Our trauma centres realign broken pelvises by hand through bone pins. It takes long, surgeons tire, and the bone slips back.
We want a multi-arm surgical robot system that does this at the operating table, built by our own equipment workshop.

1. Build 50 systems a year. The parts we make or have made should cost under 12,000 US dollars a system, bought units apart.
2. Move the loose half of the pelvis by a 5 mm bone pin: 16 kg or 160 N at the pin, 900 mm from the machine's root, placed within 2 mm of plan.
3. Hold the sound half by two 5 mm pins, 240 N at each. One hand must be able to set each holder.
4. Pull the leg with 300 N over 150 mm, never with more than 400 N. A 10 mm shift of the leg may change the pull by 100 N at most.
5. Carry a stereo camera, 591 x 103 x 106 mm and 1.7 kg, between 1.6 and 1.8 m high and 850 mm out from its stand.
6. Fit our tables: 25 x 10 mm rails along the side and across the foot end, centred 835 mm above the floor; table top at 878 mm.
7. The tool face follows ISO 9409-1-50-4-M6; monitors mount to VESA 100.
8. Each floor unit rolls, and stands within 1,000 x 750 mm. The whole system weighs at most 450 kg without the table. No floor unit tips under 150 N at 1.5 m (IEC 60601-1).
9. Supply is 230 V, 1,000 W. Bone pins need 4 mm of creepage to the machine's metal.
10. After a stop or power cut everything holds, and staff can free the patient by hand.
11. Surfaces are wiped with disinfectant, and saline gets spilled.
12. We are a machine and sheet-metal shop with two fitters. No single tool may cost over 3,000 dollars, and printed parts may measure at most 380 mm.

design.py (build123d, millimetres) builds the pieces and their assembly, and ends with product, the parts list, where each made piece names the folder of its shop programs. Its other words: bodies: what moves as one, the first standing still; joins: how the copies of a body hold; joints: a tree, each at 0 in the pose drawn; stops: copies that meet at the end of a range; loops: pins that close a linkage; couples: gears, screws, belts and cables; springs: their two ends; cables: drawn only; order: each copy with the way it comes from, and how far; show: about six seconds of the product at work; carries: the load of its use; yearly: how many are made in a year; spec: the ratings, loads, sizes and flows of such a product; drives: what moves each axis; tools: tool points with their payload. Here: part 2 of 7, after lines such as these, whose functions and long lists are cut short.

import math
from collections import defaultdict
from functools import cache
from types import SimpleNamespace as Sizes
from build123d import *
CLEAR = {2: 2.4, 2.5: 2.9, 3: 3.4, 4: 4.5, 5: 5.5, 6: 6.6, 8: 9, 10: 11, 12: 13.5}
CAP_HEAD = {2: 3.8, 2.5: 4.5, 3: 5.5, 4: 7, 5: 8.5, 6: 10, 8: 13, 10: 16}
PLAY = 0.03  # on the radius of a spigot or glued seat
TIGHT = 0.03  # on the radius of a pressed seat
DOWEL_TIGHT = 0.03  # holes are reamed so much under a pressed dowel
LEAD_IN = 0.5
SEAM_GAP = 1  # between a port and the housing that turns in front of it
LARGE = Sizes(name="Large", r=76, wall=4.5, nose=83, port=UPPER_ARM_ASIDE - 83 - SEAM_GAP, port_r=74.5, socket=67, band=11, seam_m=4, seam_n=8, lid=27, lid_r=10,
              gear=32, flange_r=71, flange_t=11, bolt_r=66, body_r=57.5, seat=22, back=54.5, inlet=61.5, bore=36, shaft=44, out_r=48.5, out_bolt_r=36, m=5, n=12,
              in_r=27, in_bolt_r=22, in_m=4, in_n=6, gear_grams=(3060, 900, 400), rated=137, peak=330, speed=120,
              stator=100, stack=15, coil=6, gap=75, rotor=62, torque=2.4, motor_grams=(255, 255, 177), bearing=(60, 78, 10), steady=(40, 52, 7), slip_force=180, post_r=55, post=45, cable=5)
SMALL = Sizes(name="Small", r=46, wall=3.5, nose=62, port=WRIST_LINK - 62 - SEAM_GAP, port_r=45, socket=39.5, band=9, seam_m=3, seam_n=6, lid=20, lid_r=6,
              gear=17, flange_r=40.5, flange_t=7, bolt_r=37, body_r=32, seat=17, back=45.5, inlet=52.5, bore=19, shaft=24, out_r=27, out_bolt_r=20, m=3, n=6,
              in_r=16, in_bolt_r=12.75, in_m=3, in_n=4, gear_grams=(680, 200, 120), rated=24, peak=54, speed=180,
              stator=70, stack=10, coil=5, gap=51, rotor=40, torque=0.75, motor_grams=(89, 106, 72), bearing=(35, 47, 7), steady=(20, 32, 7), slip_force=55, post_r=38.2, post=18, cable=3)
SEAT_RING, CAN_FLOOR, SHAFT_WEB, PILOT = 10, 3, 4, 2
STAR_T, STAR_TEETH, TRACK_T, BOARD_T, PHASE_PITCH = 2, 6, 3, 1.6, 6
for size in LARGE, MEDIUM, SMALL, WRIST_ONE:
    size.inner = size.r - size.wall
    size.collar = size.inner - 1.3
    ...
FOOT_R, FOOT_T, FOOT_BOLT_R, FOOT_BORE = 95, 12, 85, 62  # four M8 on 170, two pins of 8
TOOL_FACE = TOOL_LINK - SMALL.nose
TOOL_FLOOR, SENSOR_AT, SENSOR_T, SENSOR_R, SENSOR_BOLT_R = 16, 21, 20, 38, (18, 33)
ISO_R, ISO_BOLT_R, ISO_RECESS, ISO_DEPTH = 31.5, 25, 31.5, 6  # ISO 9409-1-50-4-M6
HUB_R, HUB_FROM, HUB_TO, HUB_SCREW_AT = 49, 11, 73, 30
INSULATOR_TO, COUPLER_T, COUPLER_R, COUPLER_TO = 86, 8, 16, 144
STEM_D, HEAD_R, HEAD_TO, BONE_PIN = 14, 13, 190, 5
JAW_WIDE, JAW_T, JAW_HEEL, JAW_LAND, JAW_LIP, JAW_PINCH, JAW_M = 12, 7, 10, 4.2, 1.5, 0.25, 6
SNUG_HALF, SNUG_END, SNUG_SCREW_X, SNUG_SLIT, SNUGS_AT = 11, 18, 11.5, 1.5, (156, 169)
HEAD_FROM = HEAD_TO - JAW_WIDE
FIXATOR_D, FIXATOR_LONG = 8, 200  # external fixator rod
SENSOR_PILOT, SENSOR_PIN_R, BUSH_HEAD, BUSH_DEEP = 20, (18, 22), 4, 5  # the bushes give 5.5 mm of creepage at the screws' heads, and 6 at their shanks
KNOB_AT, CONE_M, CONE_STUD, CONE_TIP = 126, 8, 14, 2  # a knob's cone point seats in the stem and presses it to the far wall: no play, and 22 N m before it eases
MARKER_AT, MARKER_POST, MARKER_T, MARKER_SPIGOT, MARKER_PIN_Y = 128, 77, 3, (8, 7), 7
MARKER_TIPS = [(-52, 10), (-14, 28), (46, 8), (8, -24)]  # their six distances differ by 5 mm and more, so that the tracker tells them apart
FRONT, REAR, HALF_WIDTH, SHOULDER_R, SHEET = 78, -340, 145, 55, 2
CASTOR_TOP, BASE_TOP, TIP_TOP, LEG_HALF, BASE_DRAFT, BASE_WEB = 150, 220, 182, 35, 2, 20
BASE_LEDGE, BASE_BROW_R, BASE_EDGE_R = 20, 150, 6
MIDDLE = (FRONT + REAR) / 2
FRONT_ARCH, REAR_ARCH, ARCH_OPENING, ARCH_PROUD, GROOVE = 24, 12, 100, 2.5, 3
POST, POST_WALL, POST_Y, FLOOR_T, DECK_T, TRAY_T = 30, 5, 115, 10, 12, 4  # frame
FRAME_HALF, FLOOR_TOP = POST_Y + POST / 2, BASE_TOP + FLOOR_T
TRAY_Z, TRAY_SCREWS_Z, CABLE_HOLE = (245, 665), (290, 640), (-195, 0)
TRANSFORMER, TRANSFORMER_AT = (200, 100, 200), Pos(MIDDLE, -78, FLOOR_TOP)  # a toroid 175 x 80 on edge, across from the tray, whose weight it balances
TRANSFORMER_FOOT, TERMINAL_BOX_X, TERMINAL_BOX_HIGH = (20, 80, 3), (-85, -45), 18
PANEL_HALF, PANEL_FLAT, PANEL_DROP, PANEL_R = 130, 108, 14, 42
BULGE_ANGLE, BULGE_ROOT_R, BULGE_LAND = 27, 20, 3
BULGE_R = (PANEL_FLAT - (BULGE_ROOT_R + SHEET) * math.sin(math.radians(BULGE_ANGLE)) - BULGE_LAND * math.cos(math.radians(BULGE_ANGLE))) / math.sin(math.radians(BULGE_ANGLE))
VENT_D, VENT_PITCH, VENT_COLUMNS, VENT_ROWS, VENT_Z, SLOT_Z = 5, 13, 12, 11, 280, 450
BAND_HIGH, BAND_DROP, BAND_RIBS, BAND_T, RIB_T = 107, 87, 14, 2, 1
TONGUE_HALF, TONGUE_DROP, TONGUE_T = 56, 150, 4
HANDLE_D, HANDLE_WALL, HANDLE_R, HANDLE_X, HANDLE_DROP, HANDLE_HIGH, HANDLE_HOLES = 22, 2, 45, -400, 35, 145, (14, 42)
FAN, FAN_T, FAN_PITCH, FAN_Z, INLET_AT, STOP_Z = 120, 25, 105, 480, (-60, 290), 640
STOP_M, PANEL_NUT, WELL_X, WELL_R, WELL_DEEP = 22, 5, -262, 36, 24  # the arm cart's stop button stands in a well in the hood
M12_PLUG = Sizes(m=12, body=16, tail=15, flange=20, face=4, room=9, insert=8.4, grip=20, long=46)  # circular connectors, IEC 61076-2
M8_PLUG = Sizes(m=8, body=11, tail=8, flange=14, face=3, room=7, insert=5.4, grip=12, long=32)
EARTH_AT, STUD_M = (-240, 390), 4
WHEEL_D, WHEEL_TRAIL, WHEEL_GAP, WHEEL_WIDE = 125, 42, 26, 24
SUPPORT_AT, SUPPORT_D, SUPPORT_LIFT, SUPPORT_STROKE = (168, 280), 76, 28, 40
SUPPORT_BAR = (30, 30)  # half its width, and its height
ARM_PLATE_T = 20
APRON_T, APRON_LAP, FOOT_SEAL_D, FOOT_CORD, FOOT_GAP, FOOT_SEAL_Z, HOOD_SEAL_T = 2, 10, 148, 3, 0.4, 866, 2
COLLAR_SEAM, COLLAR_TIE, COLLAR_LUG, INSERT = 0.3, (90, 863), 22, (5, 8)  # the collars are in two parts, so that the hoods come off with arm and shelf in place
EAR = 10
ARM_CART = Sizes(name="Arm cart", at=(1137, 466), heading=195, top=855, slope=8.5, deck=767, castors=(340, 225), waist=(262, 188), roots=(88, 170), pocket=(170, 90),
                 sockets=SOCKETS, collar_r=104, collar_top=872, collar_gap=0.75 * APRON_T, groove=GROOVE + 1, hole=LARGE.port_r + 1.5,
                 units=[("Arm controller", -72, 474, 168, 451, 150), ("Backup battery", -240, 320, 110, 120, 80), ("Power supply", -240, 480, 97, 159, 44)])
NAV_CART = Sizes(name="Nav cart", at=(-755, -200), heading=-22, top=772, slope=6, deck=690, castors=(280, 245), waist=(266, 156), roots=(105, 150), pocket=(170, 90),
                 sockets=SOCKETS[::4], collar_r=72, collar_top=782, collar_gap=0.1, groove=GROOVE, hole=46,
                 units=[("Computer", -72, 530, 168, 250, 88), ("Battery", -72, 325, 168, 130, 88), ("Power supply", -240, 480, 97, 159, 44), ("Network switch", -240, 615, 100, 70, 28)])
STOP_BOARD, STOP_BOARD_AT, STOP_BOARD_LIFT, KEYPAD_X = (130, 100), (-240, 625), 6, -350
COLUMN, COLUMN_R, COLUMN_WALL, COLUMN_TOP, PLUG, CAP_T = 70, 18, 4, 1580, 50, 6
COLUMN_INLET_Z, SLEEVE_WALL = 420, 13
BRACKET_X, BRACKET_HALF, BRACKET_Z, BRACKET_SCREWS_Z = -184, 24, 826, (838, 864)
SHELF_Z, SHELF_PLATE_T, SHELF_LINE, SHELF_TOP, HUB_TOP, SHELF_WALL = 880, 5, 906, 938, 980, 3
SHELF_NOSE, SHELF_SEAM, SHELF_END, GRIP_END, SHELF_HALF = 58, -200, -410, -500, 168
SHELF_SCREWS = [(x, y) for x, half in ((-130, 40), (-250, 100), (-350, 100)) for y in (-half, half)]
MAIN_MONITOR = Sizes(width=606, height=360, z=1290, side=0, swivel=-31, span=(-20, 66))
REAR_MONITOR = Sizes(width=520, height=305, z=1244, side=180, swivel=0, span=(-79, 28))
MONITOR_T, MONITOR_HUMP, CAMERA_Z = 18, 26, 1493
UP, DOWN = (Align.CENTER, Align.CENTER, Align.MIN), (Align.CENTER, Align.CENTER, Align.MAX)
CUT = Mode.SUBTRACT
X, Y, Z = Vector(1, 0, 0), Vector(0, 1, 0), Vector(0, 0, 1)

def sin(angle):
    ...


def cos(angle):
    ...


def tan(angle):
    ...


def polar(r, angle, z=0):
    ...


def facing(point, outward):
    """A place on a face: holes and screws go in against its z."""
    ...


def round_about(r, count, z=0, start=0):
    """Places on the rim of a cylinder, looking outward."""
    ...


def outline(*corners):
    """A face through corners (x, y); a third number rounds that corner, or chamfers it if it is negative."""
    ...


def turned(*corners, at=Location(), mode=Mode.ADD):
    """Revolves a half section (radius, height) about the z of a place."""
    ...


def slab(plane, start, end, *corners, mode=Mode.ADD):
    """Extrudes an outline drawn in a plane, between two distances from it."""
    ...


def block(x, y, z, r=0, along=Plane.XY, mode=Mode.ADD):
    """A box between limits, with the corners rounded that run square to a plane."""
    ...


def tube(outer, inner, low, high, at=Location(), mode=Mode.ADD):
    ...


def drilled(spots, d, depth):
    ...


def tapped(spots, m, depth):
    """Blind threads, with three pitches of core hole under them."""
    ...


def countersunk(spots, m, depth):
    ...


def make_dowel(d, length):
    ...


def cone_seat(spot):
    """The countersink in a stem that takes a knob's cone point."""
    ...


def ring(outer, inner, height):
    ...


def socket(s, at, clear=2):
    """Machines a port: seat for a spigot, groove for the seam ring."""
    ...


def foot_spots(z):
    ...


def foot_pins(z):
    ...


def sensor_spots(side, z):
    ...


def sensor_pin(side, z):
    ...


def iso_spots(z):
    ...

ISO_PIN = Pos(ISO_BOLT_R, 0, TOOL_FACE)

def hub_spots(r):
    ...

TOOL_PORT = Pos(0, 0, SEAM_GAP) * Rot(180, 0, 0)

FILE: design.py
def make_tool_body():
    with BuildPart() as case:
        turned((SMALL.socket - 3, SEAM_GAP), (SMALL.port_r, SEAM_GAP), (SMALL.port_r, SENSOR_AT + SENSOR_T + 3, -LEAD_IN), (SENSOR_R + 1, SENSOR_AT + SENSOR_T + 3),
               (SENSOR_R + 1, SENSOR_AT + 5), (SENSOR_R + PLAY, SENSOR_AT + 4), (SENSOR_R + PLAY, SENSOR_AT), (7, SENSOR_AT), (7, TOOL_FLOOR), (SMALL.socket - 3, TOOL_FLOOR))
        socket(SMALL, TOOL_PORT)
        drilled(sensor_spots(0, TOOL_FLOOR), CLEAR[4], SENSOR_AT - TOOL_FLOOR)
        drilled([sensor_pin(0, TOOL_FLOOR)], 4 - DOWEL_TIGHT, SENSOR_AT - TOOL_FLOOR)
        drilled(hub_spots(SMALL.port_r), 3, 6.5)
    return case.part


def make_force_sensor():
    with BuildPart() as sensor:
        tube(SENSOR_R, 0, SENSOR_AT, SENSOR_AT + SENSOR_T)
        drilled(sensor_spots(0, SENSOR_AT) + sensor_spots(1, SENSOR_AT + SENSOR_T), 4, 8)
        drilled([sensor_pin(0, SENSOR_AT), sensor_pin(1, SENSOR_AT + SENSOR_T)], 4.03, 6)
        drilled([Pos(0, 0, SENSOR_AT + SENSOR_T)], SENSOR_PILOT, PILOT + 0.5)
    return sensor.part


def make_tool_flange():
    low, pilot = SENSOR_AT + SENSOR_T, SENSOR_PILOT / 2 - PLAY
    with BuildPart() as flange:
        turned((0, low - PILOT), (pilot, low - PILOT, -0.3), (pilot, low), (SENSOR_R, low, -0.3), (SENSOR_R, low + 8, -0.3), (ISO_R, low + 8), (ISO_R, TOOL_FACE, -LEAD_IN), (ISO_RECESS / 2, TOOL_FACE, -LEAD_IN),
               (ISO_RECESS / 2, TOOL_FACE - ISO_DEPTH), (0, TOOL_FACE - ISO_DEPTH))
        drilled(iso_spots(TOOL_FACE), 6, TOOL_FACE - low)
        drilled([ISO_PIN], 6.02, ISO_DEPTH)
        drilled([sensor_pin(1, low) * Rot(180, 0, 0)], 4 - DOWEL_TIGHT, 6)
        drilled(sensor_spots(1, TOOL_FACE), CLEAR[4], TOOL_FACE - low)
        drilled(sensor_spots(1, TOOL_FACE), 7.5, TOOL_FACE - low - 4)
    return flange.part


def make_hub_cover():
    inner = SMALL.port_r + 0.4
    with BuildPart() as cover:
        turned((inner, HUB_FROM), (HUB_R, HUB_FROM, 1), (HUB_R, HUB_TO, 13), (ISO_R + 1, HUB_TO), (ISO_R + 1, HUB_TO - 3), (inner, HUB_TO - 3, 10))
        block((-14, 14), (-HUB_R - 3, -inner - 1), (HUB_FROM + 8, HUB_FROM + 36), 4, Plane.XZ)  # pad over the tool connector
        countersunk(hub_spots(HUB_R), 3, 4)
    return cover.part


def make_insulator():
    spigot, pilot = ISO_RECESS / 2 - PLAY, STEM_D / 2 - PLAY
    with BuildPart() as disc:
        turned((0, TOOL_FACE - 4), (spigot, TOOL_FACE - 4, -LEAD_IN), (spigot, TOOL_FACE), (ISO_R, TOOL_FACE), (ISO_R, INSULATOR_TO, -LEAD_IN),
               (pilot, INSULATOR_TO), (pilot, INSULATOR_TO + 4, -LEAD_IN), (0, INSULATOR_TO + 4))
        drilled(iso_spots(INSULATOR_TO), CLEAR[6], INSULATOR_TO - TOOL_FACE)
        drilled(iso_spots(INSULATOR_TO), 8.1, BUSH_DEEP + 0.5)
        drilled([ISO_PIN * Rot(180, 0, 0)], 6.05, 5.2)
    return disc.part


def make_insulating_bush():
    """It reaches on into the insulator, and so clocks the coupler."""
    with BuildPart() as bush:
        turned((3.05, BUSH_HEAD), (6.5, BUSH_HEAD), (6.5, 0), (4, 0), (4, -COUPLER_T - BUSH_DEEP, -0.3), (3.05, -COUPLER_T - BUSH_DEEP))
    return bush.part


STEM_SEAT = facing((0, STEM_D / 2 - PLAY, KNOB_AT), Y)
MARKER_SEAT = Plane((COUPLER_R - 1.5, 0, MARKER_AT), x_dir=Z, z_dir=X).location
MARKER_CROSS_PIN = facing((0, COUPLER_R, -MARKER_SPIGOT[1] / 2), Y)


def make_coupler():
    top = INSULATOR_TO + COUPLER_T
    with BuildPart() as coupler:
        turned((STEM_D / 2, INSULATOR_TO), (ISO_R, INSULATOR_TO, -LEAD_IN), (ISO_R, top, -1), (COUPLER_R, top, 2), (COUPLER_R, COUPLER_TO, -2), (STEM_D / 2, COUPLER_TO, -LEAD_IN))
        drilled(iso_spots(top), 8.1, COUPLER_T)
        drilled([facing((0, COUPLER_R, KNOB_AT), Y)], CONE_M, COUPLER_R)
        drilled([MARKER_SEAT * Pos(0, 0, 1.5)], 11, 1.5)
        drilled([MARKER_SEAT], MARKER_SPIGOT[0], COUPLER_R - 3)
        drilled([MARKER_SEAT * MARKER_CROSS_PIN], 3, 2 * COUPLER_R)
    return coupler.part


def jaw_body(d, face, back, low):
    """A jaw between two y, with the groove for a pin or rod in its face, beside the screw; its heel lies on the screw's other side."""
    nose = JAW_LAND + d + JAW_LIP
    slab(Plane.XY, low, low + JAW_WIDE, (-JAW_HEEL, face), (nose, face), (nose, back, 3), (-JAW_HEEL, back, 3))
    drilled([Pos(JAW_LAND + d / 2, face + math.copysign(JAW_PINCH, face - back), low + JAW_WIDE)], d, JAW_WIDE)


HEAD_JAW = Pos(0, JAW_T, HEAD_TO - JAW_WIDE / 2)


def make_pin_head():
    with BuildPart() as head:
        turned((0, INSULATOR_TO + 10), (STEM_D / 2 - PLAY, INSULATOR_TO + 10, -1), (STEM_D / 2 - PLAY, HEAD_FROM), (0, HEAD_FROM))
        jaw_body(BONE_PIN, JAW_T, -JAW_T, HEAD_FROM)  # Schanz pin of 5 mm
        drilled([HEAD_JAW * facing((0, 0, 0), Y)], JAW_M, 2 * JAW_T)
        cone_seat(STEM_SEAT)
    return head.part


def make_clamp_jaw(d):
    with BuildPart() as jaw:
        jaw_body(d, 0, JAW_T, -JAW_WIDE / 2)
        drilled([facing((0, JAW_T, 0), Y)], CLEAR[JAW_M], JAW_T)
    return jaw.part


def make_stem_collar():
    """A slit collar, drawn shut by the screw of the jaws that lie on it."""
    with BuildPart() as collar:
        slab(Plane.XY, -JAW_WIDE / 2, JAW_WIDE / 2, (-SNUG_HALF, -SNUG_HALF, 10), (SNUG_END, -SNUG_HALF, 2), (SNUG_END, SNUG_HALF, 2), (-SNUG_HALF, SNUG_HALF, 10))
        drilled([Pos(0, 0, JAW_WIDE / 2)], STEM_D, JAW_WIDE)
        block((0, SNUG_END), (-SNUG_SLIT / 2, SNUG_SLIT / 2), (-JAW_WIDE, JAW_WIDE), mode=CUT)
        drilled([facing((SNUG_SCREW_X, SNUG_HALF, 0), Y)], CLEAR[JAW_M], SNUG_HALF)
        drilled([facing((SNUG_SCREW_X, 0, 0), Y)], JAW_M, SNUG_HALF)
    return collar.part


def make_fixator_rod():
    return make_dowel(FIXATOR_D, FIXATOR_LONG)


def make_rod_coupling():
    """Two pairs of snap-in jaws that swivel on one bolt."""
    with BuildPart() as coupling:
        turned((0, 0), (13, 0, 2), (13, 13, -1), (9, 13), (9, 14), (13, 14, -1), (13, 25, 2), (0, 25))
        for d, z, side in (FIXATOR_D, 6.5, 1), (BONE_PIN, 19.5, -1):
            block((side * JAW_LAND, side * 30), (-15, 15), (z - d / 2, z + d / 2), d / 2 - 0.1, Plane.XZ, CUT)
        with BuildSketch(Plane.XY.offset(25)):
            RegularPolygon(3.5, 6, major_radius=False)
        extrude(amount=6)
    return coupling.part


MARKER_BOLT = Plane((0, 3, MARKER_POST - 12), x_dir=X, z_dir=Y).location


def marker_pin_spots(z):
    return [Pos(0, side * MARKER_PIN_Y, z) for side in (-1, 1)]


def make_marker_post():
    spigot, low = MARKER_SPIGOT[0] / 2 + 0.015, -MARKER_SPIGOT[1]
    with BuildPart() as post:
        turned((0, low), (spigot, low, -LEAD_IN), (spigot, 0), (5, 0), (5, MARKER_POST, -LEAD_IN), (0, MARKER_POST))
        block((-6, 6), (3, 6), (MARKER_POST - 50, MARKER_POST), mode=CUT)
        drilled([MARKER_BOLT], 4, 8)
        drilled([MARKER_BOLT * spot for spot in marker_pin_spots(0)], 3 - DOWEL_TIGHT, 8)
        drilled([MARKER_CROSS_PIN], 3, 2 * COUPLER_R)
    return post.part


def make_marker_frame():
    with BuildPart() as frame:
        with BuildSketch():
            Circle(11)
            for x, y in MARKER_TIPS:
                with Locations((x / 2, y / 2)):
                    SlotCenterToCenter(math.hypot(x, y), 9, math.degrees(math.atan2(y, x)))
        extrude(amount=MARKER_T)
        drilled([Pos(0, 0, MARKER_T)], CLEAR[4], MARKER_T)
        drilled(marker_pin_spots(MARKER_T), 3.02, MARKER_T)
        drilled([Pos(x, y, MARKER_T) for x, y in MARKER_TIPS], 3, MARKER_T)
    return frame.part


def make_marker_sphere():
    with BuildPart() as marker:
        turned((0, -MARKER_T), (1.5, -MARKER_T), (1.5, 0), (2.5, 0), (2.5, 5), (0, 5))
        with Locations((0, 0, 9)):
            Sphere(5.75)
    return marker.part


# ---- Carts
def top_at(c, x):
    return c.top - (FRONT - x) * tan(c.slope)


def slope_place(c):
    """On the hood's top at its front edge, x up the slope's line toward the front."""
    return Pos(FRONT, 0, c.top) * Rot(0, -c.slope, 0)


def corners_of(x, y):
    return [(x, y), (-x, y), (-x, -y), (x, -y)]


def castor_spots(c):
    return [facing((MIDDLE + x, y, CASTOR_TOP), -Z) for x, y in corners_of(*c.castors)]


def support_spots():
    return [facing((MIDDLE + x, y, CASTOR_TOP), -Z) for x, y in corners_of(*SUPPORT_AT)]


def floor_spots(z):
    return [Pos(MIDDLE + x, y, z) for x, y in corners_of(140, 70)]


def base_pocket(c, under=0):
    """The cored hollow in the underside."""
    with BuildPart() as pocket:
        extrude(Pos(MIDDLE, 0, CASTOR_TOP) * outline(*[(x, y, 50) for x, y in corners_of(*c.pocket)]), BASE_TOP - CASTOR_TOP - BASE_WEB, taper=6)
        fillet(pocket.edges().group_by(Axis.Z)[-1], 8)
        if under:
            extrude(pocket.faces().sort_by(Axis.Z)[0], under, taper=6)
    return pocket.part


def support_bar(side):
    """A bar across the casting's underside, whose ends carry two floor supports out beside the cart."""
    (x, y), (half, high) = SUPPORT_AT, SUPPORT_BAR
    with BuildPart() as bar:
        extrude(Pos(MIDDLE + side * x, 0, CASTOR_TOP) * outline(*[(u, v, half - 3) for u, v in corners_of(half, y + half)]), high, taper=BASE_DRAFT)
        fillet(bar.edges().group_by(Axis.Z)[-1], BASE_EDGE_R)
    return bar.part


def base_body(c):
    """The casting's outer shape."""
    tip = Vector(*c.castors)
    along = (tip - Vector(c.waist[0] + c.roots[1], c.waist[1] + c.roots[0]) / 2).normalized()
    across, end = Vector(-along.Y, along.X) * LEG_HALF, tip + along * LEG_HALF
    leg = [(c.waist[0], c.roots[0], 45), (*tuple(end - across)[:2], LEG_HALF - 3), (*tuple(end + across)[:2], LEG_HALF - 3), (c.roots[1], c.waist[1], 110 if c is ARM_CART else 45)]
    plan = [(sx * x, sy * y, r) for sx, sy in corners_of(1, 1) for x, y, r in leg[::sx * sy]]
    flat, reach = math.hypot(FRONT + FRONT_ARCH - MIDDLE, HALF_WIDTH) + BASE_LEDGE, tip.length + LEG_HALF + 8
    with BuildPart() as base:
        extrude(Pos(MIDDLE, 0, CASTOR_TOP) * outline(*plan), BASE_TOP - CASTOR_TOP, taper=BASE_DRAFT)
        fall = (BASE_TOP - TIP_TOP) / (tip.length - flat) if c is ARM_CART else 0.25
        turned((0, CASTOR_TOP), (reach, CASTOR_TOP), (reach, BASE_TOP - fall * (reach - flat)), (flat, BASE_TOP, BASE_BROW_R), (0, BASE_TOP), at=Pos(MIDDLE, 0, 0), mode=Mode.INTERSECT)
        top = base.faces().filter_by(lambda face: face.normal_at().Z > 0.5).edges()
        flanks = base.faces().filter_by(lambda face: abs(face.normal_at().Z) < 0.5).edges()
        fillet([edge for edge in flanks if edge in top], BASE_EDGE_R)
        for side in (-1, 1) if c is ARM_CART else ():
            add(support_bar(side))
    return base.part


def make_cart_base(c):
    with BuildPart() as base:
        add(base_body(c))
        add(base_pocket(c), mode=CUT)
        tapped(castor_spots(c) + (support_spots() if c is ARM_CART else []), 12, 18)
        drilled(floor_spots(BASE_TOP), 8, 30)
        drilled([Pos(*CABLE_HOLE, BASE_TOP)], 22, 30)
        if c is NAV_CART:
            drilled(column_foot_spots(BASE_TOP), CLEAR[8], 30)
    return base.part


def column_foot_spots(z):
    return [Pos(0, y, z) for y in (-15, 15)]


FRAME_EARTH = Pos(-240, 20, FLOOR_TOP)


def make_floor_plate():
    with BuildPart() as plate:
        block((REAR, FRONT), (-FRAME_HALF, FRAME_HALF), (BASE_TOP, FLOOR_TOP), 4)
        drilled(floor_spots(FLOOR_TOP), CLEAR[8], FLOOR_T)
        drilled([Pos(*CABLE_HOLE, FLOOR_TOP)], 24, FLOOR_T)
        drilled([TRANSFORMER_AT * spot for spot in transformer_spots(0)], 6, FLOOR_T)
        drilled(column_foot_spots(FLOOR_TOP), 8, FLOOR_T)
        drilled([FRAME_EARTH], STUD_M, FLOOR_T)
    return plate.part


def panel_screw_heights(c):
    low, high = FLOOR_TOP + 30, c.top - 160
    return low, (low + high) / 2, high


def handle_heights(c):
    return [top_at(c, REAR) - HANDLE_DROP - HANDLE_HIGH + h for h in HANDLE_HOLES]


def make_cart_post(c):
    """Serves at all four corners: its +x wall takes the front screws, its -x wall those of the rear panel and handle."""
    with BuildPart() as post:
        block((-POST / 2, POST / 2), (-POST / 2, POST / 2), (FLOOR_TOP, c.deck - DECK_T), POST_WALL + 1)
        block((POST_WALL - POST / 2, POST / 2 - POST_WALL), (POST_WALL - POST / 2, POST / 2 - POST_WALL), (FLOOR_TOP, c.deck), 1, mode=CUT)
        drilled([facing((POST / 2, 0, z), X) for z in panel_screw_heights(c)] + [facing((-POST / 2, 0, z), -X) for z in panel_screw_heights(c)[:2]], 4, POST_WALL)
        drilled([facing((-POST / 2, 0, z), -X) for z in handle_heights(c)], 5, POST_WALL)
        drilled([facing((0, POST / 2, z), Y) for z in TRAY_SCREWS_Z], 5, POST_WALL)
    return post.part


def make_cart_deck(c):
    with BuildPart() as deck:
        block((REAR, FRONT), (-FRAME_HALF, FRAME_HALF), (c.deck - DECK_T, c.deck), 4)
        block((REAR + 50, -130), (-80, 80), (0, c.deck), 20, mode=CUT)
        if c is ARM_CART:
            drilled([Pos(0, 0, c.deck)], 60, DECK_T)
            drilled(foot_spots(c.deck), 8, DECK_T)
        else:
            column_section(0, c.deck, 0.3, CUT)
    return deck.part


def make_arm_plate():
    with BuildPart() as plate:
        turned((30, 0), (FOOT_R + 2, 0, -LEAD_IN), (FOOT_R + 2, ARM_PLATE_T, -LEAD_IN), (30, ARM_PLATE_T))
        drilled(foot_spots(ARM_PLATE_T), CLEAR[8], ARM_PLATE_T)
        drilled(foot_pins(ARM_PLATE_T), 8, ARM_PLATE_T)
    return plate.part


def on_tray(x, z, lift=0):
    """A place on the tray's inner face, y up."""
    return Plane((x, FRAME_HALF - lift, z), x_dir=X, z_dir=-Y).location


def ear_spots(width, height, z):
    return [Pos(x, y, z) for x, y in corners_of(width / 2 + EAR / 2, height / 2 - 15)]


def stop_board_spots(z):
    return [Pos(x, y, z) for x, y in corners_of(STOP_BOARD[0] / 2 - 5, STOP_BOARD[1] / 2 - 5)]


def tray_spots():
    return [facing((x, FRAME_HALF + TRAY_T, z), Y) for x in (REAR + POST / 2, FRONT - POST / 2) for z in TRAY_SCREWS_Z]


def tray_threads(c):
    holes = [(on_tray(x, z) * spot, 4) for _, x, z, w, h, _ in c.units for spot in ear_spots(w, h, 0)]
    return holes + [(on_tray(*EARTH_AT), STUD_M)] + [(on_tray(*STOP_BOARD_AT) * spot, 3) for spot in stop_board_spots(0) if c is ARM_CART]


def make_cart_tray(c):
    with BuildPart() as tray:
        block((REAR + 2, FRONT - 2), (FRAME_HALF, FRAME_HALF + TRAY_T), (TRAY_Z[0], TRAY_Z[1] + (40 if c is ARM_CART else 0)), 5, Plane.XZ)
        drilled(tray_spots(), CLEAR[5], TRAY_T)
        for spot, m in tray_threads(c):
            drilled([spot], m, TRAY_T)
    return tray.part


def cased(width, height, depth):
    """A bought unit in a case with two ears, cooling slots and a terminal strip."""
    with BuildPart() as case:
        block((-width / 2, width / 2), (-height / 2, height / 2), (0, depth), 4)
        block((-width / 2 - EAR, width / 2 + EAR), (5 - height / 2, height / 2 - 5), (0, 2))
        drilled(ear_spots(width, height, 2), CLEAR[4], 2)
        with Locations((0, -8, depth)):
            with GridLocations(10, 1, int(width / 10) - 2, 1):
                Box(4, height / 2, 2, mode=CUT)
        block((12 - width / 2, width / 2 - 12), (height / 2 - 16, height / 2 - 6), (depth, depth + 3))
    return case.part


def tray_unit(name):
    return cased(*next(unit[3:] for unit in ARM_CART.units + NAV_CART.units if unit[0] == name))


def make_arm_controller():
    return tray_unit("Arm controller")


def transformer_spots(z):
    return [Pos(x, y, z) for x, y in corners_of((TRANSFORMER[0] + TRANSFORMER_FOOT[0]) / 2, TRANSFORMER_FOOT[1] / 2 - 12)]


def make_transformer():
    """Potted in a closed case, with its terminals under a cover."""
    (long, wide, high), (ear, across, thick) = TRANSFORMER, TRANSFORMER_FOOT
    with BuildPart() as case:
        block((-long / 2, long / 2), (-wide / 2, wide / 2), (0, high), 14)
        block((-long / 2 - ear, long / 2 + ear), (-across / 2, across / 2), (0, thick), 4)
        block(TERMINAL_BOX_X, (-across / 2, across / 2), (high, high + TERMINAL_BOX_HIGH), 3)
        drilled(transformer_spots(thick), CLEAR[6], thick)
    return case.part


def make_backup_battery():
    return tray_unit("Backup battery")


def make_power_supply():
    return tray_unit("Power supply")


def make_computer():
    return tray_unit("Computer")


def make_battery():
    return tray_unit("Battery")


def make_network_switch():
    return tray_unit("Network switch")


def make_stop_board():
    with BuildPart() as board:
        block((-STOP_BOARD[0] / 2, STOP_BOARD[0] / 2), (-STOP_BOARD[1] / 2, STOP_BOARD[1] / 2), (0, BOARD_T), 3)
        drilled(stop_board_spots(BOARD_T), 3.2, BOARD_T)
    return board.part


def make_earth_tag():
    with BuildPart() as tag:
        block((-22, 5), (-5, 5), (0, 1), 4.5)
        drilled([Pos(0, 0, 1)], STUD_M + 0.3, 1)
    return tag.part


def make_earth_stud():
    with BuildPart() as stud:
        turned((0, 0), (STUD_M / 2, 0), (STUD_M / 2, 8, -0.45), (0, 8))
    return stud.part


def earth_stud(c, cover):
    """Where a cover's earth stud is clinched in, looking inward with x up; band and collar hide two of the three."""
    point, inward = {"hood": ((-250, -HALF_WIDTH, top_at(c, -250) - BAND_DROP - BAND_HIGH / 2), Y), "front panel": ((BULGE_X + BULGE_R + SHEET, 0, c.top - 110), -X),
                     "rear panel": ((REAR_X, INLET_AT[0], INLET_AT[1] + 65), X)}[cover]
    return Plane(point, x_dir=Z, z_dir=inward).location


def stud_hole(c, cover):
    drilled([earth_stud(c, cover) * Pos(0, 0, SHEET + 1)], STUD_M, SHEET + 2)


def make_board_spacer():
    return ring(6, 3.2, STOP_BOARD_LIFT)


def gable(half, top, r, low=BASE_TOP):
    """A cabinet's outline seen from the front."""
    return (-half, low), (half, low), (half, top, r), (-half, top, r)


STOP_WELL = slope_place(ARM_CART) * Pos(WELL_X, 0, 0)


def make_cart_hood(c):
    section = Plane(slope_place(c) * Plane.YZ.location)
    with BuildPart() as hood:
        slab(section, -600, 60, *gable(HALF_WIDTH, 0, SHOULDER_R, -800))
        slab(section, -600, 60, *gable(HALF_WIDTH - SHEET, -SHEET, SHOULDER_R - SHEET, -800), mode=CUT)
        block((REAR - GROOVE + 0.5, FRONT + GROOVE - 0.5), (-200, 200), (BASE_TOP, 1000), mode=Mode.INTERSECT)
        slab(Plane(slope_place(c)), -10, 10, *hood_notch(c), mode=CUT)
        stud_hole(c, "hood")
        if c is ARM_CART:
            drilled([slope_place(c) * Pos(KEYPAD_X, 40, 0)], 6, SHEET)
            drilled([STOP_WELL], 2 * WELL_R, SHEET)
    return hood.part


def hood_notch(c):
    back = -(FRONT + c.hole + 1) / cos(c.slope)
    return (back, -c.hole, c.hole - 1), (20, -c.hole), (20, c.hole), (back, c.hole, c.hole - 1)


def hood_groove(c, x):
    top = top_at(c, x)
    with BuildSketch(Plane.YZ.offset(x)) as groove:
        add(outline(*gable(HALF_WIDTH + 0.2, top + 0.8, SHOULDER_R)))
        add(outline(*gable(HALF_WIDTH - SHEET - 0.2, top - SHEET - 0.8, SHOULDER_R - SHEET + 0.5)), mode=CUT)
    return groove.sketch


def arch(c, x, thick):
    """The grey frame at one end of the hood, whose edge stands in its groove; thick is negative at the rear."""
    top = top_at(c, x)
    with BuildPart() as frame:
        slab(Plane.YZ, x, x + thick, *gable(HALF_WIDTH + ARCH_PROUD, top + ARCH_PROUD + 1, SHOULDER_R + ARCH_PROUD))
        slab(Plane.YZ, x, x + thick, *gable(ARCH_OPENING, top - 30, 20), mode=CUT)
        extrude(hood_groove(c, x), math.copysign(c.groove, thick), dir=X, mode=CUT)
    return frame.part


def make_hood_seal(x):
    with BuildPart() as strip:
        extrude(hood_groove(ARM_CART, x), math.copysign(HOOD_SEAL_T, -x), dir=X)
    return strip.part


def front_spots(c, x):
    return [facing((x, y, z), X) for y in (-POST_Y, POST_Y) for z in panel_screw_heights(c)]


def rear_spots(c, x):
    return [facing((x, y, z), -X) for y in (-POST_Y, POST_Y) for z in panel_screw_heights(c)[:2]]


def handle_spots(c, x):
    return [facing((x, y, z), -X) for y in (-POST_Y, POST_Y) for z in handle_heights(c)]


def collar_spots(z):
    return [Pos(FRONT + FRONT_ARCH / 2 + 2, y, z) for y in (-40, 40)]


def make_cart_front_arch(c):
    with BuildPart() as frame:
        add(arch(c, FRONT, FRONT_ARCH))
        drilled(front_spots(c, FRONT + FRONT_ARCH), CLEAR[4], FRONT_ARCH)
        tapped(collar_spots(c.top + ARCH_PROUD + 1), 4, 16)
    return frame.part


def make_cart_rear_arch(c):
    with BuildPart() as frame:
        add(arch(c, REAR, -REAR_ARCH))
        drilled(rear_spots(c, REAR - REAR_ARCH), CLEAR[4], REAR_ARCH)
        drilled(handle_spots(c, REAR - REAR_ARCH), CLEAR[5], REAR_ARCH)
    return frame.part


PANEL_X = FRONT + FRONT_ARCH
BULGE_X = PANEL_X + (BULGE_ROOT_R + SHEET) * (1 - cos(BULGE_ANGLE)) + BULGE_LAND * sin(BULGE_ANGLE) - BULGE_R * cos(BULGE_ANGLE)  # centre of the front's curve


def bulge(out, back=PANEL_X):
    """The front panel's plan, from a line behind it to a distance out from its inner face."""
    x, root, crown = PANEL_X + out, BULGE_ROOT_R + SHEET - out, BULGE_R + out
    knee = PANEL_FLAT - root * tan(BULGE_ANGLE / 2)
    return (back, -200), (x, -200), (x, -knee, root), (x + knee * tan(BULGE_ANGLE), 0, crown), (x, knee, root), (x, 200), (back, 200)


def on_bulge(arc, z):
    angle = math.degrees(arc / (BULGE_R + SHEET / 2))
    return facing(Vector(BULGE_X, 0, z) + polar(BULGE_R + SHEET + 1, angle), polar(1, angle))


def vent_holes():
    return [((i - (VENT_COLUMNS - 1) / 2) * VENT_PITCH, VENT_Z + k * VENT_PITCH) for i in range(VENT_COLUMNS) for k in range(VENT_ROWS)]


def panel_gable(top):
    return gable(PANEL_HALF, top - PANEL_DROP, PANEL_R, BASE_TOP + 0.5)


def make_cart_front_panel(c):
    with BuildPart() as panel:
        slab(Plane.XY, 0, 1000, *bulge(SHEET, 0))
        slab(Plane.XY, 0, 1000, *bulge(0, 0), mode=CUT)
        slab(Plane.YZ, 0, 200, *panel_gable(c.top), mode=Mode.INTERSECT)
        drilled(front_spots(c, PANEL_X + SHEET), CLEAR[4], SHEET)
        drilled([on_bulge(arc, z) for arc, z in vent_holes()], VENT_D, SHEET + 2)
        stud_hole(c, "front panel")
        slab(Plane.XY, SLOT_Z, SLOT_Z + 5, (BULGE_X, 0), (BULGE_X + 300, -85), (BULGE_X + 300, 85), mode=CUT)
    return panel.part


REAR_X = REAR - REAR_ARCH - SHEET


def on_rear(y, z):
    return Plane((REAR_X, y, z), x_dir=-Y, z_dir=-X).location


def fan_spots(z):
    return [Pos(x, y, z) for x, y in corners_of(FAN_PITCH / 2, FAN_PITCH / 2)]

def make_cart_rear_panel(c):
    with BuildPart() as panel:
        slab(Plane.YZ, REAR_X, REAR_X + SHEET, *panel_gable(top_at(c, REAR)))
        drilled(rear_spots(c, REAR_X) + [on_rear(0, FAN_Z) * spot for spot in fan_spots(0)], CLEAR[4], SHEET)
        drilled(handle_spots(c, REAR_X), CLEAR[5], SHEET)
        drilled([on_rear(y, z) for _, y, z in c.sockets], M12_PLUG.body + 0.5, SHEET)
        if c is NAV_CART:
            drilled([on_rear(0, STOP_Z)], STOP_M + 0.5, SHEET)
        stud_hole(c, "rear panel")
        with BuildSketch(Plane(on_rear(0, FAN_Z))):
            for k in range(-5, 6):
                with Locations((0, 9 * k)):
                    SlotOverall(2 * math.sqrt(54 ** 2 - (9 * k) ** 2), 5)
        with BuildSketch(Plane(on_rear(*INLET_AT))):
            RectangleRounded(27.5, 47.5, 1)  # IEC C14 inlet with switch
        extrude(amount=-SHEET, mode=CUT)
    return panel.part


def whole_collar(c):
    brow = c.top + ARCH_PROUD + 1
    with BuildPart() as tongue:
        slab(Plane.YZ, 0, 200, (-TONGUE_HALF + 8, c.top - TONGUE_DROP, TONGUE_HALF - 9), (TONGUE_HALF - 8, c.top - TONGUE_DROP, TONGUE_HALF - 9), (TONGUE_HALF, c.collar_top), (-TONGUE_HALF, c.collar_top))
        slab(Plane.XY, 0, 1000, *bulge(SHEET + TONGUE_T, 0), mode=Mode.INTERSECT)
        fillet(tongue.edges().filter_by(GeomType.CIRCLE).group_by(Axis.Z)[-1], 8)
        slab(Plane.XY, 0, brow, *bulge(SHEET + 0.4, -10), mode=CUT)
    with BuildPart() as eaves:
        slab(Plane.YZ, PANEL_X + 0.2, 200, *gable(HALF_WIDTH + ARCH_PROUD, brow, SHOULDER_R + ARCH_PROUD, brow - 60))
        slab(Plane.YZ, PANEL_X, 200, *gable(PANEL_HALF + 0.5, c.top - PANEL_DROP + 0.5, PANEL_R + 0.5), mode=CUT)
        slab(Plane.XY, 0, 1000, *bulge(SHEET + 1.5, 0), mode=Mode.INTERSECT)
        block((0, 200), (-PANEL_FLAT, PANEL_FLAT), (0, 1000), mode=Mode.INTERSECT)
    with BuildPart() as collar:
        turned((0, c.top - 60), (c.collar_r + 2, c.top - 60), (c.collar_r, c.collar_top, 4), (0, c.collar_top))
        if c is ARM_CART:
            tube(c.collar_r - 4, c.hole + 4, 0, c.top - 1, mode=CUT)
            block((FRONT / 2, FRONT), (-c.hole - APRON_LAP - 1, c.hole + APRON_LAP + 1), (c.top - 30, brow))  # over the apron's corners
        block((-10, FRONT + 2), (-TONGUE_HALF + 1, TONGUE_HALF - 1), (c.top - 30, c.collar_top - 0.5))
        split(bisect_by=Plane(slope_place(c)).offset(c.collar_gap), keep=Keep.TOP)
        block((FRONT - 0.3, 200), (-200, 200), (0, brow), mode=CUT)
        add([tongue.part, eaves.part])
        if c is ARM_CART:
            tube(c.hole, 0, 0, FOOT_SEAL_Z - 5, mode=CUT)
            tube(LARGE.port_r + FOOT_GAP, 0, 0, 1000, mode=CUT)
            tube(LARGE.port_r + 0.8 * FOOT_CORD, 0, FOOT_SEAL_Z - 2, FOOT_SEAL_Z + 2, mode=CUT)
        else:
            column_section(0, 1000, 0.5, CUT)
        countersunk(collar_spots(c.collar_top), 4, c.collar_top - brow)
    return collar.part


def collar_front(c, grow=0):
    """The plan of a collar's front part. The arm cart's parts across the middle; the navigation cart's stays inside the hood's notch, so that the hood slides past it."""
    if c is ARM_CART:
        return (0, -200), (200, -200), (200, 200), (0, 200)
    side = [(-grow, c.hole - 0.5 + grow), (FRONT - 0.3 - grow, c.hole - 0.5 + grow), (FRONT - 0.3 - grow, 200), (200, 200)]
    return *side, *[(x, -y) for x, y in side[::-1]]


def collar_ties(x):
    return [facing((x, side * COLLAR_TIE[0], COLLAR_TIE[1]), -X) for side in (-1, 1)]


def make_cart_collar(c):
    with BuildPart() as collar:
        add(whole_collar(c))
        slab(Plane.XY, 0, 1000, *collar_front(c), mode=Mode.INTERSECT)
        if c is ARM_CART:
            drilled(collar_ties(0), INSERT[0], INSERT[1] + 2)
    return collar.part


def make_cart_rear_collar(c):
    with BuildPart() as collar:
        add(whole_collar(c))
        slab(Plane.XY, 0, 1000, *collar_front(c, COLLAR_SEAM), mode=CUT)
        if c is ARM_CART:
            drilled(collar_ties(-c.collar_r), CLEAR[4], c.collar_r)
            drilled(collar_ties(-c.collar_r), CAP_HEAD[4] + 1, c.collar_r - COLLAR_LUG)
    return collar.part


def make_heat_insert():
    with BuildPart() as insert:
        tube(INSERT[0] / 2, 2, -INSERT[1], 0)
    return insert.part


def make_foot_seal():
    with BuildPart() as seal:
        Torus((FOOT_SEAL_D + FOOT_CORD) / 2, FOOT_CORD / 2)
    return seal.part


def make_foot_apron():
    c, grip = ARM_CART, LARGE.port_r - 0.3
    middle, half = -FRONT / cos(c.slope), c.hole + APRON_LAP
    with BuildPart() as apron:
        with BuildSketch():
            add(outline((middle - half - APRON_LAP, -half, half - 1), (0, -half), (0, half), (middle - half - APRON_LAP, half, half - 1)))
            with Locations((middle, 0)):
                Ellipse(grip / cos(c.slope), grip, mode=CUT)
        extrude(amount=APRON_T)
    return apron.part


def band_section():
    pitch = BAND_HIGH / BAND_RIBS
    ribs = [(-BAND_HIGH / 2 + (k + share) * pitch, z) for k in range(BAND_RIBS) for share, z in ((0.1, BAND_T), (0.25, BAND_T + RIB_T), (0.75, BAND_T + RIB_T), (0.9, BAND_T))]
    return [(BAND_HIGH / 2, BAND_T), (BAND_HIGH / 2, 0), (-BAND_HIGH / 2, 0), (-BAND_HIGH / 2, BAND_T), *ribs]


def band_length(c):
    return round((FRONT - REAR - 1) / cos(c.slope), 1)


def band(c, side):
    half, skew = band_length(c) / 2, side * tan(c.slope) * BAND_HIGH
    with BuildPart() as strip:
        slab(Plane.YZ, -half - 20, half + 20, *band_section())
        slab(Plane.XY, -1, 5, (-half - skew, -BAND_HIGH), (half - skew, -BAND_HIGH), (half + skew, BAND_HIGH), (-half + skew, BAND_HIGH), mode=Mode.INTERSECT)
    return strip.part


def make_cart_left_band(c):
    return band(c, -1)


def make_cart_right_band(c):
    return band(c, 1)


def make_handle():
    with BuildPart() as handle:
        with BuildLine(Plane.YZ) as path:
            FilletPolyline((-POST_Y, 0), (-POST_Y, HANDLE_HIGH), (POST_Y, HANDLE_HIGH), (POST_Y, 0), radius=HANDLE_R)
        with BuildSketch(Plane.XY):
            with Locations((0, -POST_Y)):
                Circle(HANDLE_D / 2)
                Circle(HANDLE_D / 2 - HANDLE_WALL, mode=CUT)
        sweep(path=path.line)
        drilled([facing((-HANDLE_D, y, z), -X) for y in (-POST_Y, POST_Y) for z in HANDLE_HOLES], CLEAR[5], 2 * HANDLE_D)
    return handle.part


def make_handle_plug():
    """Fills the tube's end, so that the screws clamp through solid metal."""
    bore, top = HANDLE_D / 2 - HANDLE_WALL - 0.15, HANDLE_HOLES[1] + 10
    with BuildPart() as plug:
        turned((0, -3), (HANDLE_D / 2, -3, 2), (HANDLE_D / 2, 0), (bore, 0), (bore, top, -1), (0, top))
        drilled([facing((-HANDLE_D, 0, z), -X) for z in HANDLE_HOLES], CLEAR[5], 2 * HANDLE_D)
    return plug.part


def make_handle_block():
    with BuildPart() as stand:
        block((HANDLE_D / 4, REAR_X - HANDLE_X), (-13, 13), (2, sum(HANDLE_HOLES) - 2), 5, Plane.YZ)
        tube(HANDLE_D / 2, 0, 0, 60, mode=CUT)
        drilled([facing((REAR_X - HANDLE_X, 0, z), X) for z in HANDLE_HOLES], CLEAR[5], 50)
    return stand.part


def make_castor_body():
    axle = CASTOR_TOP - WHEEL_D / 2
    with BuildPart() as castor:
        turned((0, -16), (6, -16, -1), (6, 0), (22, 0, 2), (22, 22), (0, 22))
        slab(Plane.XZ, 1 - WHEEL_GAP / 2, WHEEL_GAP / 2 - 1, (-22, 20), (60, 20, 10), (WHEEL_TRAIL + 25, axle + 25, 20), (-22, axle + 25, 30))
        block((-62, -22), (-11, 11), (30, 37), 6)  # brake pedal
        drilled([facing((WHEEL_TRAIL, WHEEL_GAP, axle), Y)], 12.2, 2 * WHEEL_GAP)
    return castor.part


CASTOR_AXLE = facing((WHEEL_TRAIL, 0, CASTOR_TOP - WHEEL_D / 2), Y)


def make_castor_wheels():
    r, inner, outer = WHEEL_D / 2, WHEEL_GAP / 2, WHEEL_GAP / 2 + WHEEL_WIDE
    half = [(6, inner), (r, inner, 5), (r, outer, 7), (r - 14, outer), (r - 14, outer - 4), (0, outer - 4)]
    with BuildPart() as wheels:
        turned(*half, *[(c[0], -c[1], *c[2:]) for c in half[::-1]])
    return wheels.part


def make_castor_hub():
    with BuildPart() as hub:
        turned((0, 0), (WHEEL_D / 2 - 14, 0), (WHEEL_D / 2 - 14, 5, 3), (0, 7))
    return hub.part


def make_support_case():
    with BuildPart() as case:
        turned((0, -16), (6, -16, -1), (6, 0), (SUPPORT_D / 2, 0, -1), (SUPPORT_D / 2, 105), (25.1, 105), (25.1, 40), (0, 40))
    return case.part


def make_support_ram():
    with BuildPart() as ram:
        turned((0, 40), (25, 40), (25, 105.5), (SUPPORT_D / 2, 105.5), (SUPPORT_D / 2, CASTOR_TOP - SUPPORT_LIFT, 4), (0, CASTOR_TOP - SUPPORT_LIFT))
    return ram.part


def make_fan():
    with BuildPart() as fan:
        block((-FAN / 2, FAN / 2), (-FAN / 2, FAN / 2), (-FAN_T, 0), 6)
        tube(FAN / 2 - 3, 20, -FAN_T, 0, mode=CUT)
        with Locations((0, 0, -FAN_T / 2)):
            with PolarLocations(38, 7):
                Box(40, 22, 1.5, rotation=(40, 0, 0))
        drilled(fan_spots(0), 4, FAN_T)
    return fan.part


def make_mains_inlet():
    with BuildPart() as inlet:
        block((-15.5, 15.5), (-25.5, 25.5), (0, 3), 2)
        block((-13.75, 13.75), (-23.75, 23.75), (-24, 0), 1)
        block((-12, 12), (-21, -5), (-13, 3), 3, mode=CUT)
        block((-10, 10), (7, 20), (3, 6), 1)
    return inlet.part


def make_mains_plug():
    with BuildPart() as plug:
        block((-12, 12), (-8 - TIGHT, 8 + TIGHT), (-13, 4), 3)
        block((-13, 13), (-9, 9), (4, 30), 4)
        turned((0, 30), (8, 30), (5, 45), (0, 45))
    return plug.part


def make_wall_plug():
    with BuildPart() as plug:
        block((-15, 25), (-17, 17), (0, 30), 8, Plane.YZ)
        for y, z in (-6.5, 10), (6.5, 10), (0, 21):
            block((-33, -15), (y - 0.75, y + 0.75), (z - 3, z + 3))
    return plug.part


def panel_nut(m):
    with BuildPart() as nut:
        with BuildSketch():
            RegularPolygon(m / 2 + 2, 6, major_radius=False)
            Circle(m / 2, mode=CUT)
        extrude(amount=PANEL_NUT)
    return nut.part


def make_socket_nut():
    return panel_nut(M12_PLUG.body)


def make_button_nut():
    return panel_nut(STOP_M)


def socket_shell(k):
    """A panel socket: flange, threaded body, and in its threaded mouth the insert with its keyway."""
    m = k.m
    with BuildPart() as shell:
        turned((0, -k.tail), (k.body / 2, -k.tail, -LEAD_IN), (k.body / 2, 0), (k.flange / 2, 0), (k.flange / 2, k.face, -LEAD_IN), (m / 2, k.face), (m / 2, k.face - k.room),
               (k.insert / 2, k.face - k.room), (k.insert / 2, k.face - 1), (0, k.face - 1))
        block((-0.5, 0.5), (k.insert / 2 - 1, k.insert / 2), (k.face - k.room, k.face), mode=CUT)
    return shell.part


def plug_shell(k):
    """The cable's plug, screwed home in its socket."""
    m, tip, bore, r, end = k.m, k.face - k.room + 0.5, k.insert / 2 + 0.1, k.grip / 2, k.face + k.long
    with BuildPart() as plug:
        turned((0, k.face), (bore, k.face), (bore, tip), (m / 2, tip, -0.4), (m / 2, k.face), (r, k.face, -LEAD_IN), (r, k.face + 10), (r - 1, k.face + 11), (r - 1, end - 10), (r - 3, end), (0, end))
    return plug.part


def make_m12_socket():
    return socket_shell(M12_PLUG)


def make_m12_plug():
    return plug_shell(M12_PLUG)


def make_m8_socket():
    return socket_shell(M8_PLUG)


def make_m8_plug():
    return plug_shell(M8_PLUG)


def make_stop_well():
    low, wall = -WELL_DEEP - SHEET, WELL_R - 0.2
    with BuildPart() as well:
        turned((STOP_M / 2 + 0.25, low), (wall, low, 4), (wall, 0), (WELL_R + 6, 0), (WELL_R + 6, 2, 1), (wall - 2.5, 2, 1), (wall - 2.5, -WELL_DEEP, 3), (STOP_M / 2 + 0.25, -WELL_DEEP))
    return well.part


def make_stop_button():
    with BuildPart() as button:
        turned((0, -40), (10, -40, -1), (10, -14), (STOP_M / 2, -14), (STOP_M / 2, 0), (15, 0), (15, 11), (9, 11), (9, 20), (20, 22), (20, 32, 5), (0, 34))
    return button.part


def make_keypad():
    with BuildPart() as pad:
        block((-22, 22), (-60, 60), (0, 1), 6)
        with Locations((0, 0, 1)):
            with GridLocations(1, 40, 1, 2):
                Cylinder(8, 0.8, align=UP)
    return pad.part


# ---- Column, shelf and monitors
def column_section(low, high, grow=0, mode=Mode.ADD):
    half = COLUMN / 2 + grow
    block((-half, half), (-half, half), (low, high), COLUMN_R + grow, mode=mode)


def plug_spots(z, inset=0):
    return round_about(COLUMN / 2 - inset, 2, z)


def monitor_seat(m):
    return Rot(0, 0, m.side) * Pos(0, 0, m.z)


def monitor_bracket_spots(x):
    return [facing((x, 0, z), X) for z in (-42, 32)]


def shelf_bracket_spots(x):
    return [facing((x, 0, z), X) for z in BRACKET_SCREWS_Z]


COLUMN_HOLES = [(facing((0, -COLUMN / 2, COLUMN_INLET_Z), -Y), 24)] + [(monitor_seat(m) * facing((COLUMN / 2, 0, -80), X), 14) for m in (MAIN_MONITOR, REAR_MONITOR)]


def make_column():
    with BuildPart() as column:
        column_section(FLOOR_TOP, COLUMN_TOP)
        column_section(FLOOR_TOP, COLUMN_TOP, -COLUMN_WALL, CUT)
        countersunk(plug_spots(FLOOR_TOP + PLUG / 2) + plug_spots(COLUMN_TOP - PLUG / 2), 5, COLUMN_WALL)
        drilled(shelf_bracket_spots(COLUMN / 2), CLEAR[6], COLUMN)
        for spot, d in COLUMN_HOLES:  # for cables
            drilled([spot], d, COLUMN_WALL + 1)
        for m in MAIN_MONITOR, REAR_MONITOR:
            drilled([monitor_seat(m) * spot for spot in monitor_bracket_spots(COLUMN / 2)], 9, COLUMN_WALL)  # for rivet nuts
        drilled([facing((COLUMN / 2, 0, CAMERA_Z), X)], 10, COLUMN_WALL)
        drilled(shelf_bracket_spots(COLUMN / 2), 9.2, COLUMN_WALL)
    return column.part


def make_grommet(d):
    with BuildPart() as grommet:
        r = d / 2
        turned((r - 1.5, 1.5), (r + 1.5, 1.5, 1), (r + 1.5, 0), (r, 0), (r, -COLUMN_WALL), (r + 1, -COLUMN_WALL), (r - 0.5, -COLUMN_WALL - 1.5), (r - 1.5, -COLUMN_WALL - 1.5))
    return grommet.part


def make_rivet_nut():
    with BuildPart() as nut:
        turned((3.6, 1.5), (6.5, 1.5), (6.5, 0), (4.5, 0), (4.5, -16.5, -LEAD_IN), (3, -16.5), (3, -10), (3.6, -10))
    return nut.part


def make_crush_tube():
    return make_spacer(COLUMN - COLUMN_WALL)


def make_column_foot():
    with BuildPart() as plug:
        column_section(FLOOR_TOP, FLOOR_TOP + PLUG, -COLUMN_WALL - 0.15)
        drilled(column_foot_spots(FLOOR_TOP + PLUG), CLEAR[8], PLUG)
        tapped(plug_spots(FLOOR_TOP + PLUG / 2, COLUMN_WALL + 0.15), 5, 10)
    return plug.part


def make_column_cap():
    with BuildPart() as cap:
        column_section(COLUMN_TOP - PLUG + 10, COLUMN_TOP, -COLUMN_WALL - 0.15)
        column_section(COLUMN_TOP, COLUMN_TOP + CAP_T)
        pin_seat(Pos(0, 0, COLUMN_TOP + CAP_T), PLUG)
        stop_groove(Plane.XY.offset(COLUMN_TOP + CAP_T))
        tapped(plug_spots(COLUMN_TOP - PLUG / 2, COLUMN_WALL + 0.15), 5, 10)
    return cap.part


def make_column_sleeve():
    with BuildPart() as sleeve:
        column_section(NAV_CART.collar_top, SHELF_Z - SHELF_PLATE_T - 0.5, SLEEVE_WALL)
        column_section(0, SHELF_Z, 0.4, CUT)
        block((-COLUMN, 0), (-BRACKET_HALF - 0.5, BRACKET_HALF + 0.5), (BRACKET_Z - 0.5, SHELF_Z), mode=CUT)
        drilled(shelf_bracket_spots(COLUMN), 11, COLUMN / 2)
    return sleeve.part


def shelf_plate_spots(z):
    return [Pos(x, 0, z) for x in (-165, -95)]


HOOK_SPOT = Plane((-120, 0, BRACKET_Z), x_dir=X, z_dir=-Z).location


def hook_spots(z, place=HOOK_SPOT):
    return [place * Pos(x, 0, z) for x in (-19, 19)]


def make_shelf_bracket():
    top = SHELF_Z - SHELF_PLATE_T
    with BuildPart() as bracket:
        slab(Plane.XZ, -BRACKET_HALF, BRACKET_HALF, (BRACKET_X, top), (BRACKET_X, BRACKET_Z, 14), (-COLUMN / 2, BRACKET_Z), (-COLUMN / 2, top))
        tapped(shelf_bracket_spots(-COLUMN / 2), 6, 22)
        tapped(shelf_plate_spots(top), 6, 16)
        tapped(hook_spots(0), 5, 10)
    return bracket.part


def make_cable_hook():
    with BuildPart() as hook:
        turned((0, 0), (26, 0), (26, 3), (6, 3, 2), (6, 38, 3), (0, 38))
        drilled(hook_spots(3, Location()), CLEAR[5], 3)
    return hook.part


def shelf_plan(inset=0):
    nose, half, neck, end = SHELF_NOSE - inset, SHELF_HALF - inset, 62 - inset, SHELF_END + inset
    return (nose, -neck, 42 - inset), (nose, neck, 42 - inset), (SHELF_SEAM + 10, half, 150), (end, half, 70 - inset), (end, -half, 70 - inset), (SHELF_SEAM + 10, -half, 150)


def make_shelf_plate():
    with BuildPart() as plate:
        slab(Plane.XY, SHELF_Z - SHELF_PLATE_T, SHELF_Z, *shelf_plan(1))
        column_section(0, SHELF_Z, 0.5, CUT)
        drilled(shelf_plate_spots(SHELF_Z), CLEAR[6], SHELF_PLATE_T)
        drilled([Pos(x, y, SHELF_Z) for x, y in SHELF_SCREWS], 4, SHELF_PLATE_T)
    return plate.part


@cache
def shelf_shell():
    def side(drop):
        return (SHELF_NOSE + 5, SHELF_Z), (SHELF_NOSE + 5, HUB_TOP - drop), (-25, HUB_TOP - drop, 150), (SHELF_SEAM + 20, SHELF_TOP - drop, 150), (GRIP_END, SHELF_TOP - drop), (GRIP_END, SHELF_Z)

    well = (SHELF_END + 16, SHELF_SEAM - 14), (16 - SHELF_HALF, SHELF_HALF - 16)
    with BuildPart() as room:
        slab(Plane.XY, SHELF_Z, HUB_TOP, *shelf_plan(SHELF_WALL))
        slab(Plane.XZ, -200, 200, *side(SHELF_WALL), mode=Mode.INTERSECT)
        block((SHELF_END, SHELF_SEAM + SHELF_WALL), (-200, 200), (SHELF_TOP - 4 - SHELF_WALL, HUB_TOP), mode=CUT)
        block((SHELF_SEAM - SHELF_WALL, SHELF_SEAM + SHELF_WALL), (-200, 200), (SHELF_Z, HUB_TOP), mode=CUT)
        column_section(SHELF_Z, HUB_TOP, SHELF_WALL, CUT)
        with Locations(*[(x, y, SHELF_Z) for x, y in SHELF_SCREWS]):
            Cylinder(7, HUB_TOP - SHELF_Z, align=UP, mode=CUT)
    with BuildPart() as grip:
        block((GRIP_END, SHELF_END + 110), (8 - SHELF_HALF, SHELF_HALF - 8), (SHELF_TOP - 29, SHELF_TOP - 1), 90)
        block((GRIP_END + 26, SHELF_END + 84), (34 - SHELF_HALF, SHELF_HALF - 34), (SHELF_Z, HUB_TOP), 64, mode=CUT)
        fillet(grip.edges().filter_by(Axis.Z, reverse=True), 10)
    with BuildPart() as seam:
        slab(Plane.XY, SHELF_LINE, SHELF_LINE + 1, *shelf_plan(-1))
        slab(Plane.XY, SHELF_LINE, SHELF_LINE + 1, *shelf_plan(0.8), mode=CUT)
    with BuildPart() as shell:
        slab(Plane.XY, SHELF_Z, HUB_TOP + 1, *shelf_plan())
        add(seam.part, mode=CUT)
        slab(Plane.XZ, -200, 200, *side(0), mode=Mode.INTERSECT)
        add(grip.part)
        add(room.part, mode=CUT)
        block(*well, (SHELF_TOP - 4, HUB_TOP), 54, mode=CUT)
        column_section(SHELF_Z, HUB_TOP, 0.5, CUT)
        drilled([Pos(x, y, HUB_TOP) for x, y in SHELF_SCREWS], CLEAR[4], HUB_TOP - SHELF_Z)
        drilled([Pos(x, y, HUB_TOP) for x, y in SHELF_SCREWS], 8, HUB_TOP - SHELF_Z - 7)
    return shell.part


def make_shelf_hub():
    with BuildPart() as hub:  # hub and tray are one moulding, parted to fit the printer
        add(shelf_shell())
        split(bisect_by=Plane.YZ.offset(SHELF_SEAM + 0.15), keep=Keep.TOP)
    return hub.part


def make_shelf_tray():
    with BuildPart() as tray:
        add(shelf_shell())
        split(bisect_by=Plane.YZ.offset(SHELF_SEAM - 0.15), keep=Keep.BOTTOM)
    return tray.part
